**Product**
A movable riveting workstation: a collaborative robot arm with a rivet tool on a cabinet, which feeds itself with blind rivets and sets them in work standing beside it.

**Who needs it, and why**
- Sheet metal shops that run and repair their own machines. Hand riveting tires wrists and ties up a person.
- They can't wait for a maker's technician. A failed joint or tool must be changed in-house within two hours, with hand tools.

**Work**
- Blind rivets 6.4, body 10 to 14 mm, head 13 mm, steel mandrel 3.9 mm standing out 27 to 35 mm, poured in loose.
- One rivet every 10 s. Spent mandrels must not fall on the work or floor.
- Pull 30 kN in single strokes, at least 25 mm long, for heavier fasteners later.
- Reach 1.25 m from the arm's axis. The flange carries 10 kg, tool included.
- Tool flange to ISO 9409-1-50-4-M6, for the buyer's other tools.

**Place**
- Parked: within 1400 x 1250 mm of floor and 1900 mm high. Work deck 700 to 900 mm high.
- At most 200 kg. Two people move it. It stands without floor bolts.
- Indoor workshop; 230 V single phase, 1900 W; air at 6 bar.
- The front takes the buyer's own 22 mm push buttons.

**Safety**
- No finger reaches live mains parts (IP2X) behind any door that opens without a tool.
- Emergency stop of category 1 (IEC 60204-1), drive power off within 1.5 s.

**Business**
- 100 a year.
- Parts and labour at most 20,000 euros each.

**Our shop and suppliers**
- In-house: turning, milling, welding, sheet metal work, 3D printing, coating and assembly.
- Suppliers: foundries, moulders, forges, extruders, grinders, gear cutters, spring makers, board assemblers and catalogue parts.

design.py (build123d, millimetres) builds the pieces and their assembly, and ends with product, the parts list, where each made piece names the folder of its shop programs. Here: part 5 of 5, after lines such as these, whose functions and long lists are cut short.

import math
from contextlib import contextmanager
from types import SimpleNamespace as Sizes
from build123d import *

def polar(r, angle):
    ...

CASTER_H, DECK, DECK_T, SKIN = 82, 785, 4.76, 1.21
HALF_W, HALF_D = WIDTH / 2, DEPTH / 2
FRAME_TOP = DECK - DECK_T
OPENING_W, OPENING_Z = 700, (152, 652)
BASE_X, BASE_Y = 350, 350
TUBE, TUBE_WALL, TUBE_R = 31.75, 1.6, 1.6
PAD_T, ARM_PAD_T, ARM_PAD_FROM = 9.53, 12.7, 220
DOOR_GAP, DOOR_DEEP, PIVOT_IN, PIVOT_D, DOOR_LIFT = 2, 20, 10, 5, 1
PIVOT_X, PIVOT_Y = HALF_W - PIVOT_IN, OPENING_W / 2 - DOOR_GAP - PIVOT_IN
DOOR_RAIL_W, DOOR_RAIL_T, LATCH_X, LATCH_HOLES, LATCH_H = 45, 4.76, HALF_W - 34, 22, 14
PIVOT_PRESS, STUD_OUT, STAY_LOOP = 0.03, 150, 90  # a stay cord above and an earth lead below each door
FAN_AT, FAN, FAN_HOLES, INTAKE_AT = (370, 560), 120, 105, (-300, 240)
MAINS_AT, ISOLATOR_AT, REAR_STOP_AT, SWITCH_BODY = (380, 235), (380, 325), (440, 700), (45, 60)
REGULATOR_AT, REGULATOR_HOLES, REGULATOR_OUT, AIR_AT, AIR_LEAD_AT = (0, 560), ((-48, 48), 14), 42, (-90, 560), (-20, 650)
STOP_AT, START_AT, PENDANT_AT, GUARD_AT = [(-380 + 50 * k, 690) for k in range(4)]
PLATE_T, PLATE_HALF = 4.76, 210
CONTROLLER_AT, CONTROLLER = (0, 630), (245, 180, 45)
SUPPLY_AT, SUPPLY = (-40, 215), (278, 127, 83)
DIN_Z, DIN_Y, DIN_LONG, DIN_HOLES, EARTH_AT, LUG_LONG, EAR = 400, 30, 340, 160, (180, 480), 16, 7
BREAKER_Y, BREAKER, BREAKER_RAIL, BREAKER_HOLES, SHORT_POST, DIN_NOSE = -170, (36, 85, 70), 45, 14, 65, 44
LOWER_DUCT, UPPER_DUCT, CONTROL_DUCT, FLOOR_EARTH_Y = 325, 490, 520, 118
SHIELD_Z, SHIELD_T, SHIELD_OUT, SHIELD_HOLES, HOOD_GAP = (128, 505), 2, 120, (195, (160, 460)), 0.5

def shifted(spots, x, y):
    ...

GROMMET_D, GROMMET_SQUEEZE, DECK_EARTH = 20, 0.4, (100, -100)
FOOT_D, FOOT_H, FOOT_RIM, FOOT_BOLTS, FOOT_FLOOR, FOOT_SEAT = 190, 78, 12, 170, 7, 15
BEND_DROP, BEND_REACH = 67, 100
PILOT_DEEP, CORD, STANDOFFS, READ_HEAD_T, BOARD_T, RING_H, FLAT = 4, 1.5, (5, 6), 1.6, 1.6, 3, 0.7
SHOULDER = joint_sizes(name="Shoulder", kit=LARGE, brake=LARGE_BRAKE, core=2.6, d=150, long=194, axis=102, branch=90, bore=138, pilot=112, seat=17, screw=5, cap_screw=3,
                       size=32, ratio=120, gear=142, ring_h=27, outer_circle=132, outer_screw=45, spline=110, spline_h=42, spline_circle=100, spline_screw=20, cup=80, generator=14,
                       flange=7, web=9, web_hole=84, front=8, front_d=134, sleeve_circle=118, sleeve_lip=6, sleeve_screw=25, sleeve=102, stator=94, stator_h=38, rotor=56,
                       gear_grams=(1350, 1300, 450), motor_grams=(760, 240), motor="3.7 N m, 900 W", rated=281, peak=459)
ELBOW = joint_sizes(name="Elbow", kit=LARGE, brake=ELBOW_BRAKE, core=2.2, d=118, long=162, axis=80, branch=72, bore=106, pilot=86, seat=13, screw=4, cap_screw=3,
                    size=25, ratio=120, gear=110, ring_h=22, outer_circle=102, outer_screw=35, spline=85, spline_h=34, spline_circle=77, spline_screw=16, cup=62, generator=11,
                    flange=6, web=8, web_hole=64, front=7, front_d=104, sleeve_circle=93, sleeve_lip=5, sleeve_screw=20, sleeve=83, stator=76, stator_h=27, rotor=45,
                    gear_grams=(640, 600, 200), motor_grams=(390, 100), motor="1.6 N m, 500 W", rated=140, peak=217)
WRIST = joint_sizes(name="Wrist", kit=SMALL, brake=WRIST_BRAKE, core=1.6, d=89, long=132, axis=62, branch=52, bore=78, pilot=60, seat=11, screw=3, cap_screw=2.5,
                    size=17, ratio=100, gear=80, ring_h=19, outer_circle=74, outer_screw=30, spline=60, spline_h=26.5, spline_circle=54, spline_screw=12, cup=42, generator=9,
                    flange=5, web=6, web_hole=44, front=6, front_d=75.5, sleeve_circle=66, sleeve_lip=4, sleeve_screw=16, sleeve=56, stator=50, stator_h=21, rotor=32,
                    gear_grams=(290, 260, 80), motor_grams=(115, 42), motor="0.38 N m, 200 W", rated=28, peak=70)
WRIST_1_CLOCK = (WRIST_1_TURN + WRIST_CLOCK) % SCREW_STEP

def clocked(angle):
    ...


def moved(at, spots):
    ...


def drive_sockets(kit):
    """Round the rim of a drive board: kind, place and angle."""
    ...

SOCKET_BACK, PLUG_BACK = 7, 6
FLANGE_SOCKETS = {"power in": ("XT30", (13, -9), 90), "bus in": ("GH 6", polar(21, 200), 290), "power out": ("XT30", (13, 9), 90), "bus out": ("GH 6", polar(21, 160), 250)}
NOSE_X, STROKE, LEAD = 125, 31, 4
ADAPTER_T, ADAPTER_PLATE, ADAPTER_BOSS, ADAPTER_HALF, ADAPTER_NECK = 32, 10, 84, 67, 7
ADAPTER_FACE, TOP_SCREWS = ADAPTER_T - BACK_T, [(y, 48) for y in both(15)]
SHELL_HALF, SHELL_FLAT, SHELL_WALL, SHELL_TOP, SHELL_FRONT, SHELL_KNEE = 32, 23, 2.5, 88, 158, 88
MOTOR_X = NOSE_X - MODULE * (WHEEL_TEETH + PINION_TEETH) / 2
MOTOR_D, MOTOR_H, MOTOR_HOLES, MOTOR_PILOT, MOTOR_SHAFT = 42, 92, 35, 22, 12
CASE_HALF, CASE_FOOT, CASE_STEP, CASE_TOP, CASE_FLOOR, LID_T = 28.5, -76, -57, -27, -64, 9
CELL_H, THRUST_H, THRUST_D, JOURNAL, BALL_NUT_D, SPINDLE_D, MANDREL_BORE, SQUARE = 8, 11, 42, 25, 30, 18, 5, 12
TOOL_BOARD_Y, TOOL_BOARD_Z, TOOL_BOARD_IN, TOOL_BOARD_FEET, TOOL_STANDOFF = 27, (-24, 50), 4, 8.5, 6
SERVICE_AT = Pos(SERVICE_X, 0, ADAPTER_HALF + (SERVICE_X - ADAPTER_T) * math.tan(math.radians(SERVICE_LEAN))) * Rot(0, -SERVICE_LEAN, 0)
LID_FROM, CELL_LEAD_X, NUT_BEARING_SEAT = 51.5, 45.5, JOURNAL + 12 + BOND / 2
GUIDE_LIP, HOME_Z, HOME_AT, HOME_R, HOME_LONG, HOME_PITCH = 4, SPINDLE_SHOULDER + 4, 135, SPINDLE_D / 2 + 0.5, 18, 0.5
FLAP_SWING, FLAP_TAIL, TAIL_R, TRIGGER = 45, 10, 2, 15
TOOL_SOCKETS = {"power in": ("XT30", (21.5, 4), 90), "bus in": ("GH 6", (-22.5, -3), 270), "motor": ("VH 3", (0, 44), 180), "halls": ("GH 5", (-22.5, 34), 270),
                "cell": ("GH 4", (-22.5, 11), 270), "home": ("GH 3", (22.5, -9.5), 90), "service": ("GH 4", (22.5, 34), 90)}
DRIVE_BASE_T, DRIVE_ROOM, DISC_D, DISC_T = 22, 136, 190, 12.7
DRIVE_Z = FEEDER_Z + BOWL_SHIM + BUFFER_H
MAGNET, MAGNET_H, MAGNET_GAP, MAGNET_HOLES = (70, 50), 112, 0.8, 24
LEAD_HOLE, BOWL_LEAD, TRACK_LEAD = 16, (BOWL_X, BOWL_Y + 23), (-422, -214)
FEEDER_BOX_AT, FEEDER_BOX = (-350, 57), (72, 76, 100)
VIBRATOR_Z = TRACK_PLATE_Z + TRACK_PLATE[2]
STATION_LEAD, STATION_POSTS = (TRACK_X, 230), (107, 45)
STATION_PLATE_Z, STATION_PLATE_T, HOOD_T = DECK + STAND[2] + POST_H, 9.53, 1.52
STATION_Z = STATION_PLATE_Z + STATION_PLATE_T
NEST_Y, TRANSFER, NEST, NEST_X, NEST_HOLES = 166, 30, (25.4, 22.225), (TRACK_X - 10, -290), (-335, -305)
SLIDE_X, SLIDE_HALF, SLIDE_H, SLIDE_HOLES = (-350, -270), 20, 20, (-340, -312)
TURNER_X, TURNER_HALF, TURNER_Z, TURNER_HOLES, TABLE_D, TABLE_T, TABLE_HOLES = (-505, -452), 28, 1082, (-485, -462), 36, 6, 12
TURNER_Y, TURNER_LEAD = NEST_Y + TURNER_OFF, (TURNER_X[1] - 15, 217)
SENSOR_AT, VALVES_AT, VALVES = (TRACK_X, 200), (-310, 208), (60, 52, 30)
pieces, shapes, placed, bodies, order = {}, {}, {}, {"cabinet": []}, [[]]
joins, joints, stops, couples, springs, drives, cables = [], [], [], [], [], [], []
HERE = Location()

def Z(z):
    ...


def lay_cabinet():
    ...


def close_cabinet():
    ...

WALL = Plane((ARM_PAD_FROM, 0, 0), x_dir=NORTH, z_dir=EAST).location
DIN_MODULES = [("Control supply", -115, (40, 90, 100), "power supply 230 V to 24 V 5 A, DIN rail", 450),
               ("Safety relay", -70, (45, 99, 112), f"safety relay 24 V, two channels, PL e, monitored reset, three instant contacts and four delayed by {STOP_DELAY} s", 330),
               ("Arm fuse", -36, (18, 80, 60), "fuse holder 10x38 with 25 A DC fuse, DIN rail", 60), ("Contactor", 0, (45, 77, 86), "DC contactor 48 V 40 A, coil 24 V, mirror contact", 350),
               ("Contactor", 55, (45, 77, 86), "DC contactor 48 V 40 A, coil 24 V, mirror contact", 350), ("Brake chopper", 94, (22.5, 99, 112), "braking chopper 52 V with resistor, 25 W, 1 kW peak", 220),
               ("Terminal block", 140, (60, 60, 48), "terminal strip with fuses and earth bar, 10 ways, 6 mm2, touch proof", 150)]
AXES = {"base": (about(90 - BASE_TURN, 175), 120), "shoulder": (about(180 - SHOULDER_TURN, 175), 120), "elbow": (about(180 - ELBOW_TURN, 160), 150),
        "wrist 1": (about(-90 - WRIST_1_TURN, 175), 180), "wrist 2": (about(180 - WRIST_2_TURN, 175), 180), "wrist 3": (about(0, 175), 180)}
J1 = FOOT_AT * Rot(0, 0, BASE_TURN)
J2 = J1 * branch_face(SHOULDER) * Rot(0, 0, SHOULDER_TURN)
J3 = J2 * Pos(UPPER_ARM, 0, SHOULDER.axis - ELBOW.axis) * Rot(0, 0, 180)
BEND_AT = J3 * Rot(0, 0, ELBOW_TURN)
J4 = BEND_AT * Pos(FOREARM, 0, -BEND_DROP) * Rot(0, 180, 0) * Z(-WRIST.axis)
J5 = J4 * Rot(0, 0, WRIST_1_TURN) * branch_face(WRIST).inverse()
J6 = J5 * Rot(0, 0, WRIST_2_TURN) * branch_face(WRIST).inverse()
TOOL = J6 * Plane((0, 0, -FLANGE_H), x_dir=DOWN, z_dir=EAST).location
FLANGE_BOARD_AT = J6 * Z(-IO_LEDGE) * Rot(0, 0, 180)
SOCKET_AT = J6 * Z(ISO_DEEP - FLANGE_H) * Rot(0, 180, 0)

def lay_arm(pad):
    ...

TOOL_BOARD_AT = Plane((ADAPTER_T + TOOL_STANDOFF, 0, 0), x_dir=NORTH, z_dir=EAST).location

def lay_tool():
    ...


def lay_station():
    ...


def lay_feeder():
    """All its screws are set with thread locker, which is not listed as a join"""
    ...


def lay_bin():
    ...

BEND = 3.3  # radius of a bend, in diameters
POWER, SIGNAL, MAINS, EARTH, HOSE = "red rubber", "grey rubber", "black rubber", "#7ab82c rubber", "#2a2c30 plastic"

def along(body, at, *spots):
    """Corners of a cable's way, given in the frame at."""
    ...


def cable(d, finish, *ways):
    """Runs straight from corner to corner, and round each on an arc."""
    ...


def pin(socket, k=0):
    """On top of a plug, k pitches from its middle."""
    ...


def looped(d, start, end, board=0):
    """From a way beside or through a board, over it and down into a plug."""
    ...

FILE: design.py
def lay_arm_cables():
    base, shoulder, elbow = (SHOULDER, J1, "shoulder"), (SHOULDER, J2, "upper arm"), (ELBOW, J3, "upper arm")
    wrists = [(WRIST, J4 * clocked(WRIST_1_CLOCK), "forearm"), (WRIST, J5, "inner wrist"), (WRIST, J6, "outer wrist")]
    gap = lambda J: (J.sleeve + J.bore) / 4 + 1.5
    for J, at, body in (base, shoulder, elbow, *wrists):
        sockets, top, winding = drive_sockets(J.kit), J.stator_foot + J.stator_h, J.stator / 2 - 4
        for k in (-1, 0, 1):
            y, turn = -k * (J.core + 0.2), top + BEND * J.core + 0.05
            cable(J.core, MAINS, along(body, at, (-winding, y, top), (-winding, y, turn), (-gap(J), y, turn), *looped(J.core, (-gap(J), y), pin(sockets["motor"], -k), J.board)))
        for name, d, finish, r, y, z, k in (("encoder", 1.5, SIGNAL, J.kit.stack / 2 + 4, -5.5, J.read_head + READ_HEAD_T / 2, 0),
                                            ("brake", 1.2, POWER, J.brake.d / 2, 5, J.brake_top - 5, -0.5), ("brake", 1.2, MAINS, J.brake.d / 2, 6.4, J.brake_top - 5, 0.5)):
            cable(d, finish, along(body, at, (-math.sqrt(r**2 - y**2), y, z), (-gap(J), y, z), *looped(d, (-gap(J), y), pin(sockets[name], k), J.board)))

    for kind, finish, y, k, (thick, middle, thin) in (("power", POWER, 3, 0.5, (2.6, 2.2, 1.8)), ("power", MAINS, 0.2, -0.5, (2.6, 2.2, 1.8)), ("bus", SIGNAL, -2.9, 0, (3, 3, 3))):
        def by_tube(d, J, at, body):
            return along(body, at, *looped(d, (0, y), pin(drive_sockets(J.kit)[kind + " tube"], k), J.board))

        def by_branch(d, J, at, body, side=1):
            return along(body, at, (gap(J), side * y, J.axis), *looped(d, (gap(J), side * y), pin(drive_sockets(J.kit)[kind + " branch"], k), J.board))

        cable(thick, finish, along("cabinet", J1, (0, y, FRAME_TOP - ARM_PAD_T + 14 - DECK - FOOT_H)), by_tube(thick, *base))
        cable(thick, finish, by_branch(thick, *base)[::-1], by_tube(thick, *shoulder))
        cable(thick, finish, by_branch(thick, *shoulder)[::-1], by_branch(thick, *elbow, side=-1))
        cable(middle, finish, by_tube(middle, *elbow)[::-1], along("forearm", BEND_AT, (0, y, -BEND_DROP)), by_branch(middle, *wrists[0]))
        for inner, outer in zip(wrists, wrists[1:]):
            cable(thin, finish, by_tube(thin, *inner)[::-1], by_branch(thin, *outer))
        on_board = lambda end: along("flange", FLANGE_BOARD_AT, *looped(thin, (0, -y), pin(FLANGE_SOCKETS[f"{kind} {end}"], k)))
        cable(thin, finish, by_tube(thin, *wrists[2])[::-1], on_board("in"))
        cable(thin, finish, on_board("out")[::-1], along("flange", SOCKET_AT, (0, y, -SOCKET_BACK)))
        cable(thin, finish, along("flange", TOOL, (ADAPTER_FACE + PLUG_BACK, -y, 0)), along("flange", TOOL * TOOL_BOARD_AT, *looped(thin, (-y, 0), pin(TOOL_SOCKETS[kind + " in"], k))))


def lay_tool_cables():
    def lead(d, finish, name, k, *spots):
        y, z, high = pin(TOOL_SOCKETS[name], k)
        x = ADAPTER_T + TOOL_STANDOFF + high
        cable(d, finish, along("flange", TOOL, *spots, (x + BEND * d + 0.5, y, z), (x, y, z)))

    on_motor = lambda y, z: (MOTOR_X - math.sqrt(MOTOR_D**2 / 4 - y**2), y, z)
    for k in (-1, 0, 1):
        lead(1.6, MAINS, "motor", k, on_motor(-2 * k, 66))
    lead(2, SIGNAL, "halls", 0, on_motor(-12, 60))
    z = CASE_FLOOR + CELL_H / 2
    lead(1.5, SIGNAL, "cell", 0, (NOSE_X - THRUST_D / 2, 0, z), (CELL_LEAD_X, 0, z), (CELL_LEAD_X, 0, CASE_TOP + 4), (52, -14, -8))
    tail, bend = shifted([(*polar(HOME_R + HOME_LONG + out, HOME_AT), HOME_Z) for out in (0, 7.5)], NOSE_X, 0)
    lead(1.5, SIGNAL, "home", 0, tail, bend, (MOTOR_X - 15, bend[1], HOME_Z))
    lead(1.5, SIGNAL, "service", 0, *moved(SERVICE_AT, [(-7, 6, -SHELL_WALL - 2), (-7, 6, -SHELL_WALL - 6.5)]), (55, 20, 52))


def lay_cabinet_cables():
    C, face = "cabinet", WALL * Z(PLATE_T)
    units = {"controller": (*CONTROLLER_AT, CONTROLLER[1]), "supply": (*SUPPLY_AT, SUPPLY[1]), "breaker": (BREAKER_Y, DIN_Z, BREAKER[1])}
    units |= {key: (y, DIN_Z, size[1]) for key, (_, y, size, _, _) in zip(("24 V", "relay", "fuse", "K1", "K2", "chopper", "terminals"), DIN_MODULES)}
    top = lambda name, dy=0, out=20: (units[name][0] + dy, units[name][1] + units[name][2] / 2, out)
    foot = lambda name, dy=0, out=20: (units[name][0] + dy, units[name][1] - units[name][2] / 2, out)
    duct = lambda spot: (spot[0], CONTROL_DUCT if spot[1] > SHIELD_Z[1] else UPPER_DUCT if spot[1] > DIN_Z else LOWER_DUCT, spot[2])
    wall_x, under = ARM_PAD_FROM + PLATE_T, FRAME_TOP - TUBE - 8

    def wire(d, finish, a, b):
        """A lead to the controller goes out by the shield's side."""
        around = [(-PLATE_HALF - 14, *duct(spot)[1:]) for spot in (a, b)] if b[1] > SHIELD_Z[1] else []
        cable(d, finish, along(C, face, a, duct(a), *around, duct(b), b))

    def leave(d, finish, a, y, *spots):
        """Along the duct to y, and on through the cabinet."""
        cable(d, finish, along(C, face, a, duct(a), (y, *duct(a)[1:])), along(C, HERE, *spots))

    def overhead(d, finish, a, y, x, to_y, *spots):
        """Up beside the plate, under the rails and through the deck."""
        leave(d, finish, a, y, (wall_x + a[2], y, under), (x, y, under), (x, to_y, under - 10), *spots)

    (x, z), half, behind, raised = ISOLATOR_AT, SWITCH_BODY[0] / 2, HALF_D - 45, SHORT_POST + 20
    cable(8, MAINS, along(C, HERE, (x, HALF_D + 20, MAINS_AT[1]), (x, behind, MAINS_AT[1]), (x, behind, z - half)))
    cable(8, MAINS, along(C, HERE, (x - half, behind, z), (wall_x + raised, behind, z)), along(C, face, duct(foot("breaker", 0, raised)), foot("breaker", 0, raised)))
    y, above = units["terminals"][0] + 26, LOWER_DUCT + 25
    cable(3, EARTH, along(C, HERE, (x - half, behind + 12, z), (wall_x + raised - 10, behind + 12, z)),
          along(C, face, (y, LOWER_DUCT, raised - 10), (y, above, raised - 10), (y, above, 20), foot("terminals", 26)))
    cable(3, EARTH, along(C, face, top("terminals", 15), (units["terminals"][0] + 15, DIN_Z + 46, 20), (EARTH_AT[0], DIN_Z + 46, 2.2), (EARTH_AT[0], EARTH_AT[1] - LUG_LONG, 2.2)))
    y, z, low = FLOOR_EARTH_Y, OPENING_Z[0] + 2.2, SHIELD_Z[0] - 15
    cable(3, EARTH, along(C, face, foot("terminals", y - units["terminals"][0]), (y, low, 20), (y, low, SHIELD_OUT + 30), (y, z, SHIELD_OUT + 30)),
          along(C, HERE, (LATCH_X, y, z), (LATCH_X, LATCH_HOLES + LUG_LONG, z)))
    (x, y), z = DECK_EARTH, FRAME_TOP - 2.2
    overhead(3, EARTH, top("terminals", 4, 28), -236, x, y - 40, (x, y - 40, z), (x, y - LUG_LONG, z))
    for side, door in ((-1, "front door"), (1, "rear door")):
        y = side * (PIVOT_Y - STUD_OUT + LUG_LONG)
        for d, finish, height, inward, loop in ((3, EARTH, OPENING_Z[0], 1, STAY_LOOP + 30), (2, "stainless steel", OPENING_Z[1], -1, STAY_LOOP)):
            way = lambda x, z: [(x, y, height + inward * z), (x, y + side * 15, height + inward * z), (x, y + side * 15, height + inward * loop)]
            cable(d, finish, along(door, HERE, *way(PIVOT_X, DOOR_LIFT + SKIN + 2.2)), along(C, HERE, *way(LATCH_X, 2.2)[::-1]))
    wire(5, MAINS, top("breaker", 0, raised), top("terminals", -15))
    wire(4, MAINS, foot("terminals", -14, 24), foot("24 V", 0, 40))
    wire(5, MAINS, foot("terminals", -6), top("supply", -40))
    wire(6, POWER, top("supply", 110, 30), foot("fuse", 0, 30))
    wire(6, POWER, top("fuse", 0, 30), top("K1", 14, 30))
    wire(6, POWER, top("K1", 8, 50), top("K2", 8, 50))
    wire(4, POWER, foot("K2", 2, 50), foot("chopper", 0, 50))
    leave(6, POWER, foot("K2", 15, 62), BASE_Y - 4, (BASE_X, BASE_Y - 4, LOWER_DUCT), (BASE_X, BASE_Y - 4, FRAME_TOP - ARM_PAD_T - 40))
    wire(2, POWER, top("supply", 130, 14), foot("terminals", 8, 14))
    wire(2, POWER, top("terminals", -4, 14), top("relay", -6, 14))
    leave(2.5, POWER, top("relay", 6, 80), BASE_Y + 4, (BASE_X + 5, BASE_Y + 4, UPPER_DUCT), (BASE_X + 5, BASE_Y + 4, FRAME_TOP - ARM_PAD_T - 40))
    leave(2.5, SIGNAL, foot("controller", 110, 35), BASE_Y + 4, (BASE_X, BASE_Y + 4, CONTROL_DUCT), (BASE_X, BASE_Y + 4, FRAME_TOP - ARM_PAD_T - 40))
    wire(3, POWER, top("24 V", -10, 35), foot("controller", -85, 35))
    wire(2.5, POWER, top("24 V", 10, 50), top("relay", -6, 50))
    wire(2.5, SIGNAL, top("relay", 6, 35), foot("controller", -25, 35))
    wire(2.5, SIGNAL, top("relay", 16, 41), foot("controller", -45, 41))
    for name, out in (("K1", 12), ("K2", 35)):
        wire(2, POWER, foot("relay", 0, out), foot(name, -14, out))
        wire(2, SIGNAL, top("relay", 0, out + 8), top(name, -14, out + 8))
    for (y, z), start in ((STOP_AT, top("relay", 0, 65)), (START_AT, top("relay", 0, 72)), (PENDANT_AT, foot("controller", -100, 28)), (GUARD_AT, top("relay", -6, 58))):
        leave(3, SIGNAL, start, y, (wall_x + start[2], y, z), (40 - HALF_W, y, z))
    x, z = REAR_STOP_AT
    leave(3, SIGNAL, top("relay", -6, 86), 300, (x, 300, UPPER_DUCT), (x, 300, z), (x, HALF_D - 40, z))
    x, z = FAN_AT
    for finish, k in ((POWER, 0), (MAINS, 3)):
        leave(2, finish, foot("controller", 100, 12 + k), HALF_D - 60, (x - 40, HALF_D - 60, z - 100 + k), (x - 40 + k, HALF_D - 14, z - 100 + k), (x - 40 + k, HALF_D - 14, z - FAN / 2))
    (x, z), outside = AIR_LEAD_AT, HALF_D + REGULATOR_OUT
    leave(4, SIGNAL, foot("controller", 90, 12), 320, (wall_x + 12, 320, z), (x, 320, z), (x, outside, z), (x, outside, REGULATOR_AT[1] + 50))

    x, y = FEEDER_BOX_AT
    overhead(5.5, MAINS, foot("terminals", 17), -250, x + 3.5, y - 3.5, (x + 3.5, y - 3.5, DECK))
    overhead(3, SIGNAL, foot("controller", -110, 12), -262, x - 3.5, y - 3.5, (x - 3.5, y - 3.5, DECK))
    for dx, lead, z in ((3.5, BOWL_LEAD, DRIVE_Z + DRIVE_BASE_T + MAGNET_H - 55), (-3.5, TRACK_LEAD, VIBRATOR_Z)):
        cable(5.5, MAINS, along(C, HERE, (x + dx, y + 3.5, DECK), (x + dx, y + 3.5, under - 30), (*lead, under - 30), (*lead, z)))

    (x, y), (valve_x, valve_y), valve_z = STATION_LEAD, VALVES_AT, STATION_PLATE_Z - VALVES[2] / 2
    side = valve_x - VALVES[0] / 2
    air_x, air_z = AIR_AT
    cable(6, HOSE, along(C, HERE, (REGULATOR_AT[0] - 40, outside, air_z), (air_x, outside, air_z), (air_x, HALF_D + 20, air_z)))
    cable(6, HOSE, along(C, HERE, (air_x, HALF_D - 12, air_z), (air_x, 310, air_z), (air_x, 310, under), (x - 2, 310, under), (x - 2, y + 3, under - 10), (x - 2, y + 3, valve_z - 8), (side, y - 8, valve_z - 8)))
    overhead(3, SIGNAL, foot("controller", 70), 298, x + 4.5, y + 1, (x + 4.5, y + 1, valve_z + 4), (side, y - 2, valve_z + 4))
    overhead(2, MAINS, foot("controller", 76, 24), 302, x + 3.5, y - 2.5, (x + 3.5, y - 2.5, valve_z + 8), (side, y - 6, valve_z + 8))
    overhead(3, SIGNAL, foot("controller", 60, 28), 290, x, y - 4, (x, y - 4, STATION_Z + 20), (x, SENSOR_AT[1] + 13, STATION_Z + 20))
    for dx, d, finish in ((-3.2, 3, HOSE), (0, 2, SIGNAL), (3.2, 3, HOSE)):
        x, y, z = valve_x - 8 + dx, valve_y - 10, STATION_Z + SLIDE_H / 2
        cable(d, finish, along(C, HERE, (x, y, STATION_PLATE_Z), (x, y, z), (x, NEST_Y + SLIDE_HALF, z)))
        x, y, z = TURNER_LEAD[0], TURNER_LEAD[1] + dx, TURNER_Z - 30 + 2 * dx
        cable(d, finish, along(C, HERE, (side, y, valve_z + 3), (x, y, valve_z + 3), (x, y, z), (x, TURNER_Y + TURNER_HALF, z)))


def arm_at(*angles):
    return dict(zip(AXES, angles))


# One cycle. A rivet is taken from the track and turned mandrel up, and the nose comes down over it. A first short pull, which the load cell
# ends 200 N above its tare, shuts the jaws on the mandrel: they draw the rivet out of the fork, carry it, and keep the spent mandrel after it is set.
# Nose up over the bin the jaws let go, and the mandrel slides into the collector. Its spring keeps the flap shut until the trigger
# is pressed on the bridge, in service once in 100 rivets. No rivet or workpiece is drawn
GRIP, SET_STROKE = 1.5, 12
OVER_FORK, ON_RIVET = arm_at(-11.12, -2.23, 6.34, 4.11, 11.12, 0), arm_at(-11.12, -3.47, 3.38, -0.09, 11.12, 0)
CLEAR_OF_FEEDER = arm_at(-11.1, -0.4, 13.7, 13.3, 11.1, 0)
BEFORE_WORK, IN_WORK = arm_at(51.7, -18.2, 12.6, -19.3, -60.3, -76.4), arm_at(51.5, -20.4, 15.5, -19, -60.1, -75.9)
OVER_BIN = arm_at(52.45, 8.75, -18, -9.3, 29.05, -174)
ON_BRIDGE, FLAP_OPEN = arm_at(52.45, 1.69, -24.36, -22.75, 29.05, -174), arm_at(52.45, 0.7, -25, -24.38, 29.05, -174)
SHOW = [{"move": OVER_FORK | {"transfer": TRANSFER}, "seconds": 0.4},
        {"move": {"turn over": 180}, "seconds": 0.5},
        {"move": ON_RIVET, "seconds": 0.3},
        {"move": {"pull": GRIP}, "seconds": 0.25, "steady": True},
        {"move": OVER_FORK, "seconds": 0.2},
        {"move": CLEAR_OF_FEEDER, "seconds": 0.25},
        {"move": BEFORE_WORK | {"turn over": 0}, "seconds": 1},
        {"move": IN_WORK | {"transfer": 0}, "seconds": 0.3},
        {"move": {"pull": SET_STROKE}, "seconds": 1.5, "steady": True},
        {"move": BEFORE_WORK, "seconds": 0.2},
        {"move": OVER_BIN | {"pull": GRIP}, "seconds": 1.5},
        {"move": ON_BRIDGE | {"pull": 0}, "seconds": 0.35},
        {"move": FLAP_OPEN | {"flap": FLAP_SWING}, "seconds": 0.3},
        {"move": ON_BRIDGE | {"flap": 0}, "seconds": 0.3},
        {"move": OVER_BIN, "seconds": 0.25},
        {"move": arm_at(30, 3, 10, 13, 0, 0), "seconds": 1.3}]


def copies(name):
    return [at * shapes[name] for at in placed[name]]


if __name__ == "__main__":
    arm_pad = lay_cabinet()
    lay_station()
    lay_feeder()
    lay_bin()
    lay_arm(arm_pad)
    lay_tool()
    close_cabinet()
    lay_cabinet_cables()
    lay_arm_cables()
    lay_tool_cables()
    assembly = Compound(children=[
        *copies("Corner post"),  # Corner post
        *copies("Long rail"),  # Long rail
        *copies("Short rail"),  # Short rail
        *copies("Arm post"),  # Arm post
        *copies("Arm pad"),  # Arm pad
        *copies("Gusset"),  # Gusset
        *copies("Caster pad"),  # Caster pad
        *copies("Right caster pad"),  # Right caster pad
        *copies("Rear caster pad"),  # Rear caster pad
        *copies("Corner caster pad"),  # Corner caster pad
        *copies("Front skin"),  # Front skin
        *copies("Recess liner"),  # Recess liner
        *copies("Rear skin"),  # Rear skin
        *copies("Clinch nut M4"),  # Clinch nut M4
        *copies("Left panel"),  # Left panel
        *copies("Right panel"),  # Right panel
        *copies("Door rail"),  # Door rail
        *copies("Caster body"),  # Caster body
        *copies("Caster adjuster"),  # Caster adjuster
        *copies("Caster sole"),  # Caster sole
        *copies("Caster wheel"),  # Caster wheel
        *copies("Cap screw M6x12"),  # Cap screw M6x12
        *copies("Electrical plate"),  # Electrical plate
        *copies("Tapping screw 4.2x13"),  # Tapping screw 4.2x13
        *copies("Arm controller"),  # Arm controller
        *copies("Button screw M4x6"),  # Button screw M4x6
        *copies("Drive supply"),  # Drive supply
        *copies("Short post"),  # Short post
        *copies("Mounting rail"),  # Mounting rail
        *copies("Control supply"),  # Control supply
        *copies("Safety relay"),  # Safety relay
        *copies("Arm fuse"),  # Arm fuse
        *copies("Contactor"),  # Contactor
        *copies("Brake chopper"),  # Brake chopper
        *copies("Terminal block"),  # Terminal block
        *copies("Breaker rail"),  # Breaker rail
        *copies("Breaker"),  # Breaker
        *copies("Earth lug"),  # Earth lug
        *copies("Fan"),  # Fan
        *copies("Button screw M4x10"),  # Button screw M4x10
        *copies("Mains gland"),  # Mains gland
        *copies("Lock nut M16"),  # Lock nut M16
        *copies("Air inlet"),  # Air inlet
        *copies("Lead gland"),  # Lead gland
        *copies("Lock nut M12"),  # Lock nut M12
        *copies("Stop button"),  # Stop button
        *copies("Lock nut M22"),  # Lock nut M22
        *copies("Start button"),  # Start button
        *copies("Pendant socket"),  # Pendant socket
        *copies("Guard socket"),  # Guard socket
        *copies("Air regulator"),  # Air regulator
        *copies("Isolator knob"),  # Isolator knob
        *copies("Isolator"),  # Isolator
        *copies("Inlet cover"),  # Inlet cover
        *copies("Shield post"),  # Shield post
        *copies("Shield"),  # Shield
        *copies("Door latch"),  # Door latch
        *copies("Cap screw M4x20"),  # Cap screw M4x20
        *copies("Stay eye"),  # Stay eye
        *copies("Door washer"),  # Door washer
        *copies("Door"),  # Door
        *copies("Door stud"),  # Door stud
        *copies("Nut M4"),  # Nut M4
        *copies("Dowel 5x12"),  # Dowel 5x12
        *copies("Deck"),  # Deck
        *copies("Button screw M4x5"),  # Button screw M4x5
        *copies("Grommet"),  # Grommet
        *copies("Cap screw M4x12"),  # Cap screw M4x12
        *copies("Feeder controller"),  # Feeder controller
        *copies("Cap screw M5x12"),  # Cap screw M5x12
        *copies("Post"),  # Post
        *copies("Post nut"),  # Post nut
        *copies("Station plate"),  # Station plate
        *copies("Countersunk screw M6x20"),  # Countersunk screw M6x20
        *copies("Slide body"),  # Slide body
        *copies("Slide table"),  # Slide table
        *copies("Turner body"),  # Turner body
        *copies("Turner table"),  # Turner table
        *copies("Rivet sensor"),  # Rivet sensor
        *copies("Cap screw M4x16"),  # Cap screw M4x16
        *copies("Valve block"),  # Valve block
        *copies("Stand"),  # Stand
        *copies("Long grommet"),  # Long grommet
        *copies("Cap screw M6x16"),  # Cap screw M6x16
        *copies("Nest"),  # Nest
        *copies("Countersunk screw M4x30"),  # Countersunk screw M4x30
        *copies("Slide cover"),  # Slide cover
        *copies("Turner cover"),  # Turner cover
        *copies("Button screw M3x8"),  # Button screw M3x8
        *copies("Fork"),  # Fork
        *copies("Cap screw M3x8"),  # Cap screw M3x8
        *copies("Cap screw M5x10"),  # Cap screw M5x10
        *copies("Feeder plate"),  # Feeder plate
        *copies("Shim pack"),  # Shim pack
        *copies("Track plate"),  # Track plate
        *copies("Bolt M6x30"),  # Bolt M6x30
        *copies("Countersunk screw M6x30"),  # Countersunk screw M6x30
        *copies("Track vibrator"),  # Track vibrator
        *copies("Cap screw M6x30"),  # Cap screw M6x30
        *copies("Track carrier"),  # Track carrier
        *copies("Track rail"),  # Track rail
        *copies("Countersunk screw M4x25"),  # Countersunk screw M4x25
        *copies("Track strip"),  # Track strip
        *copies("Cap screw M5x30"),  # Cap screw M5x30
        *copies("Cap screw M6x20"),  # Cap screw M6x20
        *copies("Buffer shim pack"),  # Buffer shim pack
        *copies("Drive base"),  # Drive base
        *copies("Spring block"),  # Spring block
        *copies("Bowl magnet"),  # Bowl magnet
        *copies("Drive disc"),  # Drive disc
        *copies("Bowl armature"),  # Bowl armature
        *copies("Countersunk screw M5x20"),  # Countersunk screw M5x20
        *copies("Leaf spring"),  # Leaf spring
        *copies("Spring clamp"),  # Spring clamp
        *copies("Buffer"),  # Buffer
        *copies("Drive cover"),  # Drive cover
        *copies("Button screw M4x8"),  # Button screw M4x8
        *copies("Cap screw M8x20"),  # Cap screw M8x20
        *copies("Bowl"),  # Bowl
        *copies("Rim guide"),  # Rim guide
        *copies("Cap screw M6x8"),  # Cap screw M6x8
        *copies("Cap screw M4x8"),  # Cap screw M4x8
        *copies("Reject blade"),  # Reject blade
        *copies("Cap screw M2.5x8"),  # Cap screw M2.5x8
        *copies("Bowl tab"),  # Bowl tab
        *copies("Button screw M3x5"),  # Button screw M3x5
        *copies("Wiper spacer"),  # Wiper spacer
        *copies("Wiper"),  # Wiper
        *copies("Cap screw M2.5x12"),  # Cap screw M2.5x12
        *copies("Bowl washer"),  # Bowl washer
        *copies("Bolt M10x55"),  # Bolt M10x55
        *copies("Bin plate"),  # Bin plate
        *copies("Bridge post"),  # Bridge post
        *copies("Bridge beam"),  # Bridge beam
        *copies("Countersunk screw M6x40"),  # Countersunk screw M6x40
        *copies("Bin"),  # Bin
        *copies("Base socket"),  # Base socket
        *copies("Dowel 8x24"),  # Dowel 8x24
        *copies("Foot"),  # Foot
        *copies("Cap screw M8x25"),  # Cap screw M8x25
        *copies("Shoulder output flange"),  # Shoulder output flange
        *copies("Shoulder cable tube"),  # Shoulder cable tube
        *copies("Shoulder gap seal"),  # Shoulder gap seal
        *copies("Shoulder flexspline"),  # Shoulder flexspline
        *copies("Shoulder circular spline"),  # Shoulder circular spline
        *copies("Cap screw M5x45"),  # Cap screw M5x45
        *copies("Shoulder housing"),  # Shoulder housing
        *copies("Cap screw M5x20"),  # Cap screw M5x20
        *copies("Shoulder rotor shaft"),  # Shoulder rotor shaft
        *copies("Shoulder rotor"),  # Shoulder rotor
        *copies("Large tail bush"),  # Large tail bush
        *copies("Large bearing inner ring"),  # Large bearing inner ring
        *copies("Large bearing outer ring"),  # Large bearing outer ring
        *copies("Shoulder front flange"),  # Shoulder front flange
        *copies("Large lip seal"),  # Large lip seal
        *copies("Shoulder motor sleeve"),  # Shoulder motor sleeve
        *copies("Large wave washer"),  # Large wave washer
        *copies("Shoulder stator"),  # Shoulder stator
        *copies("Shoulder wave generator"),  # Shoulder wave generator
        *copies("Large circlip"),  # Large circlip
        *copies("Cap screw M5x25"),  # Cap screw M5x25
        *copies("Large brake"),  # Large brake
        *copies("Large brake disc"),  # Large brake disc
        *copies("Cap screw M3x25"),  # Cap screw M3x25
        *copies("Large motor encoder ring"),  # Large motor encoder ring
        *copies("Standoff M3x5"),  # Standoff M3x5
        *copies("Large encoder read head"),  # Large encoder read head
        *copies("Standoff M3x6"),  # Standoff M3x6
        *copies("Large ring hub"),  # Large ring hub
        *copies("Large output encoder ring"),  # Large output encoder ring
        *copies("Large drive board"),  # Large drive board
        *copies("Plug XT60"),  # Plug XT60
        *copies("Plug Mini-Fit 6"),  # Plug Mini-Fit 6
        *copies("Plug PH 2"),  # Plug PH 2
        *copies("Plug GH 7"),  # Plug GH 7
        *copies("Plug GH 6"),  # Plug GH 6
        *copies("Cap screw M3x6"),  # Cap screw M3x6
        *copies("Dowel 2x6"),  # Dowel 2x6
        *copies("Shoulder cap"),  # Shoulder cap
        *copies("Shoulder cap seal"),  # Shoulder cap seal
        *copies("Gap pad"),  # Gap pad
        *copies("Upper arm flange"),  # Upper arm flange
        *copies("Collar"),  # Collar
        *copies("Upper arm tube"),  # Upper arm tube
        *copies("Dowel 5x10"),  # Dowel 5x10
        *copies("Tool flange"),  # Tool flange
        *copies("Tool socket"),  # Tool socket
        *copies("Cap screw M2.5x6"),  # Cap screw M2.5x6
        *copies("Board spacer"),  # Board spacer
        *copies("Flange board"),  # Flange board
        *copies("Plug XT30"),  # Plug XT30
        *copies("Cap screw M2.5x10"),  # Cap screw M2.5x10
        *copies("Dowel 3x8"),  # Dowel 3x8
        *copies("Wrist output flange"),  # Wrist output flange
        *copies("Wrist cable tube"),  # Wrist cable tube
        *copies("Wrist gap seal"),  # Wrist gap seal
        *copies("Wrist flexspline"),  # Wrist flexspline
        *copies("Wrist circular spline"),  # Wrist circular spline
        *copies("Cap screw M3x30"),  # Cap screw M3x30
        *copies("Wrist housing"),  # Wrist housing
        *copies("Cap screw M3x12"),  # Cap screw M3x12
        *copies("Wrist rotor shaft"),  # Wrist rotor shaft
        *copies("Wrist rotor"),  # Wrist rotor
        *copies("Wrist tail bush"),  # Wrist tail bush
        *copies("Wrist bearing inner ring"),  # Wrist bearing inner ring
        *copies("Wrist bearing outer ring"),  # Wrist bearing outer ring
        *copies("Wrist front flange"),  # Wrist front flange
        *copies("Wrist lip seal"),  # Wrist lip seal
        *copies("Wrist motor sleeve"),  # Wrist motor sleeve
        *copies("Wrist wave washer"),  # Wrist wave washer
        *copies("Wrist stator"),  # Wrist stator
        *copies("Wrist wave generator"),  # Wrist wave generator
        *copies("Wrist circlip"),  # Wrist circlip
        *copies("Cap screw M3x16"),  # Cap screw M3x16
        *copies("Wrist brake"),  # Wrist brake
        *copies("Wrist brake disc"),  # Wrist brake disc
        *copies("Cap screw M3x20"),  # Cap screw M3x20
        *copies("Wrist motor encoder ring"),  # Wrist motor encoder ring
        *copies("Wrist encoder read head"),  # Wrist encoder read head
        *copies("Wrist ring hub"),  # Wrist ring hub
        *copies("Wrist output encoder ring"),  # Wrist output encoder ring
        *copies("Wrist drive board"),  # Wrist drive board
        *copies("Plug VH 3"),  # Plug VH 3
        *copies("Wrist cap"),  # Wrist cap
        *copies("Wrist cap seal"),  # Wrist cap seal
        *copies("Button screw M2.5x8"),  # Button screw M2.5x8
        *copies("Forearm end housing"),  # Forearm end housing
        *copies("Forearm tube"),  # Forearm tube
        *copies("Elbow bend"),  # Elbow bend
        *copies("Dowel 4x10"),  # Dowel 4x10
        *copies("Elbow output flange"),  # Elbow output flange
        *copies("Elbow cable tube"),  # Elbow cable tube
        *copies("Elbow gap seal"),  # Elbow gap seal
        *copies("Elbow flexspline"),  # Elbow flexspline
        *copies("Elbow circular spline"),  # Elbow circular spline
        *copies("Cap screw M4x35"),  # Cap screw M4x35
        *copies("Elbow housing"),  # Elbow housing
        *copies("Elbow rotor shaft"),  # Elbow rotor shaft
        *copies("Elbow rotor"),  # Elbow rotor
        *copies("Elbow front flange"),  # Elbow front flange
        *copies("Elbow motor sleeve"),  # Elbow motor sleeve
        *copies("Elbow stator"),  # Elbow stator
        *copies("Elbow wave generator"),  # Elbow wave generator
        *copies("Elbow brake"),  # Elbow brake
        *copies("Elbow brake disc"),  # Elbow brake disc
        *copies("Elbow cap"),  # Elbow cap
        *copies("Elbow cap seal"),  # Elbow cap seal
        *copies("Dowel 6x12"),  # Dowel 6x12
        *copies("Adapter"),  # Adapter
        *copies("Cap screw M6x25"),  # Cap screw M6x25
        *copies("Dowel 4x16"),  # Dowel 4x16
        *copies("Gear case"),  # Gear case
        *copies("Shaft bush"),  # Shaft bush
        *copies("Load cell"),  # Load cell
        *copies("Thrust bearing housing ring"),  # Thrust bearing housing ring
        *copies("Thrust bearing shaft ring"),  # Thrust bearing shaft ring
        *copies("Ball nut"),  # Ball nut
        *copies("Spindle"),  # Spindle
        *copies("Nut wheel"),  # Nut wheel
        *copies("Nut bearing inner ring"),  # Nut bearing inner ring
        *copies("Nut bearing outer ring"),  # Nut bearing outer ring
        *copies("Mandrel tube"),  # Mandrel tube
        *copies("Nut wave washer"),  # Nut wave washer
        *copies("Dowel 4x12"),  # Dowel 4x12
        *copies("Case lid"),  # Case lid
        *copies("Tool motor"),  # Tool motor
        *copies("Tool motor shaft"),  # Tool motor shaft
        *copies("Countersunk screw M4x16"),  # Countersunk screw M4x16
        *copies("Pinion"),  # Pinion
        *copies("Spindle guide"),  # Spindle guide
        *copies("Home sensor"),  # Home sensor
        *copies("Sensor nut"),  # Sensor nut
        *copies("Nose neck"),  # Nose neck
        *copies("Jaw case"),  # Jaw case
        *copies("Jaw"),  # Jaw
        *copies("Jaw pusher"),  # Jaw pusher
        *copies("Jaw spring"),  # Jaw spring
        *copies("Nose sleeve"),  # Nose sleeve
        *copies("Nose nut"),  # Nose nut
        *copies("Nosepiece"),  # Nosepiece
        *copies("Back plate"),  # Back plate
        *copies("Tool plug"),  # Tool plug
        *copies("Tool board"),  # Tool board
        *copies("Plug GH 5"),  # Plug GH 5
        *copies("Plug GH 4"),  # Plug GH 4
        *copies("Plug GH 3"),  # Plug GH 3
        *copies("Countersunk screw M4x12"),  # Countersunk screw M4x12
        *copies("Collector"),  # Collector
        *copies("Flap"),  # Flap
        *copies("Flap spring"),  # Flap spring
        *copies("Flap pin"),  # Flap pin
        *copies("Far shell"),  # Far shell
        *copies("Service socket"),  # Service socket
        *copies("Near shell"),  # Near shell
        *copies("Tapping screw 2.9x13"),  # Tapping screw 2.9x13
        *copies("Floor"),  # Floor
        *copies("Tapping screw 4.2x9.5"),  # Tapping screw 4.2x9.5
        *copies("Hatch"),  # Hatch
    ])
    product = {
        "name": "Riveting cobot workstation",
        "yearly": 100,
        "pieces": pieces, "bodies": bodies, "joins": joins, "joints": joints, "stops": stops, "couples": couples, "springs": springs, "drives": drives, "order": order[0], "show": SHOW,
        # Rails
        #   230 V 10 A: mains cord, gland and lockable isolator under the inlet cover; two-pole RCBO, terminal strip and both supplies under the shield;
        #               from the strip on to the feeder controller.
        #   Earth:      from the strip's bar to lugs on plate, frame and deck; from the frame to each door; in the three-core leads to both feeder magnets.
        #   48 V 32 A:  drive supply, 25 A arm fuse, contactors K1 and K2 in series, braking chopper, base socket; on from board to board on the red harness.
        #               The controller holds the sum of all drives to 25 A, in bursts too.
        #               PTFE cores: 2.5 mm2 on XT60 plugs to the elbow, 2 mm2 to wrist 1 and its 15 A fuse, 1.5 mm2 on XT30 plugs from there on;
        #               the flange board's 12 A plug-in fuse guards the tool.
        #   ENABLE and HOLD, 48 V 2 A: from ahead of the contactors through two delayed contacts of the safety relay, on the grey harness with CAN.
        #               ENABLE lets the gate drivers work and HOLD feeds the brakes, so that what the motors give back to the bus can't keep a brake open.
        #   24 V 5 A:   control supply; arm controller, safety relay, contactor coils, fan, valves, end switches and rivet sensor.
        #   12 V 1 A and 3.3 V: two step-down converters on each board, for its gate drivers, controller, encoder and sensors.
        #   Air 6 bar:  filter regulator with dump valve outside, inlet, valve block, slide and turner.
        # Drivers and inputs
        #   Each joint: motor (black cores) on the three-phase bridge of its drive board, 24 A on the large board (30 A for seconds) and 10 A on the wrist's,
        #     with a shunt and amplifier in each phase; brake (thin red and black leads) on that board's low-side switch with its diode;
        #     both encoders (thin grey lead) on its SPI socket; CAN on the grey harness.
        #   Tool: motor (9 A) and Hall leads, load cell, home sensor and service socket on the tool board; 48 V, CAN and ENABLE come through
        #     the flange board, the tool socket and the tool plug. A 24-bit converter reads the cell both ways from zero, to about 10 N; it is tared before each pull.
        #   Stop buttons (side and rear), pendant socket and guard socket: two channels to the safety relay. Two instant contacts tell the controller
        #     to ramp the arm down; the third feeds the controller's outputs, so the feeder stops and the dump valve vents the air.
        #     1.2 s later, whatever the controller has done, the delayed contacts drop K1, K2, ENABLE and HOLD.
        #     The relay closes again only on the start button, and only if the mirror contacts of K1 and K2 show both open.
        #   Bowl magnet and track vibrator: the feeder controller's two outputs, started by the arm controller.
        #   Fan, valves, end switches and rivet sensor: the arm controller's 24 V inputs and outputs.
        # The arm's power, motor and brake leads and the fan's are drawn core by core; any other lead with several cores is one cable
        "cables": cables,
        # the arm's rated load includes the rivet tool; here it comes on top of it
        "tools": [{"on": "Tool flange-1", "at": moved(TOOL, [(0, 0, 0)])[0], "payload_kg": 10}],
        "spec": {"grams": 165000, "volts": 230, "watts": 1900, "mates": [["Tool flange-1", "PCD 50"], ["Foot-1", "PCD 170"]],
                 "loads": [{"joint": "pull", "newtons": 30000}],
                 # past the inlet the air runs in hoses and bought units only
                 "flows": [{"of": "air", "bar": 6, "in": [AIR_AT[0], HALF_D + 18, AIR_AT[1]], "out": [AIR_AT[0], HALF_D - 10, AIR_AT[1]], "bore": 4}]},
    }
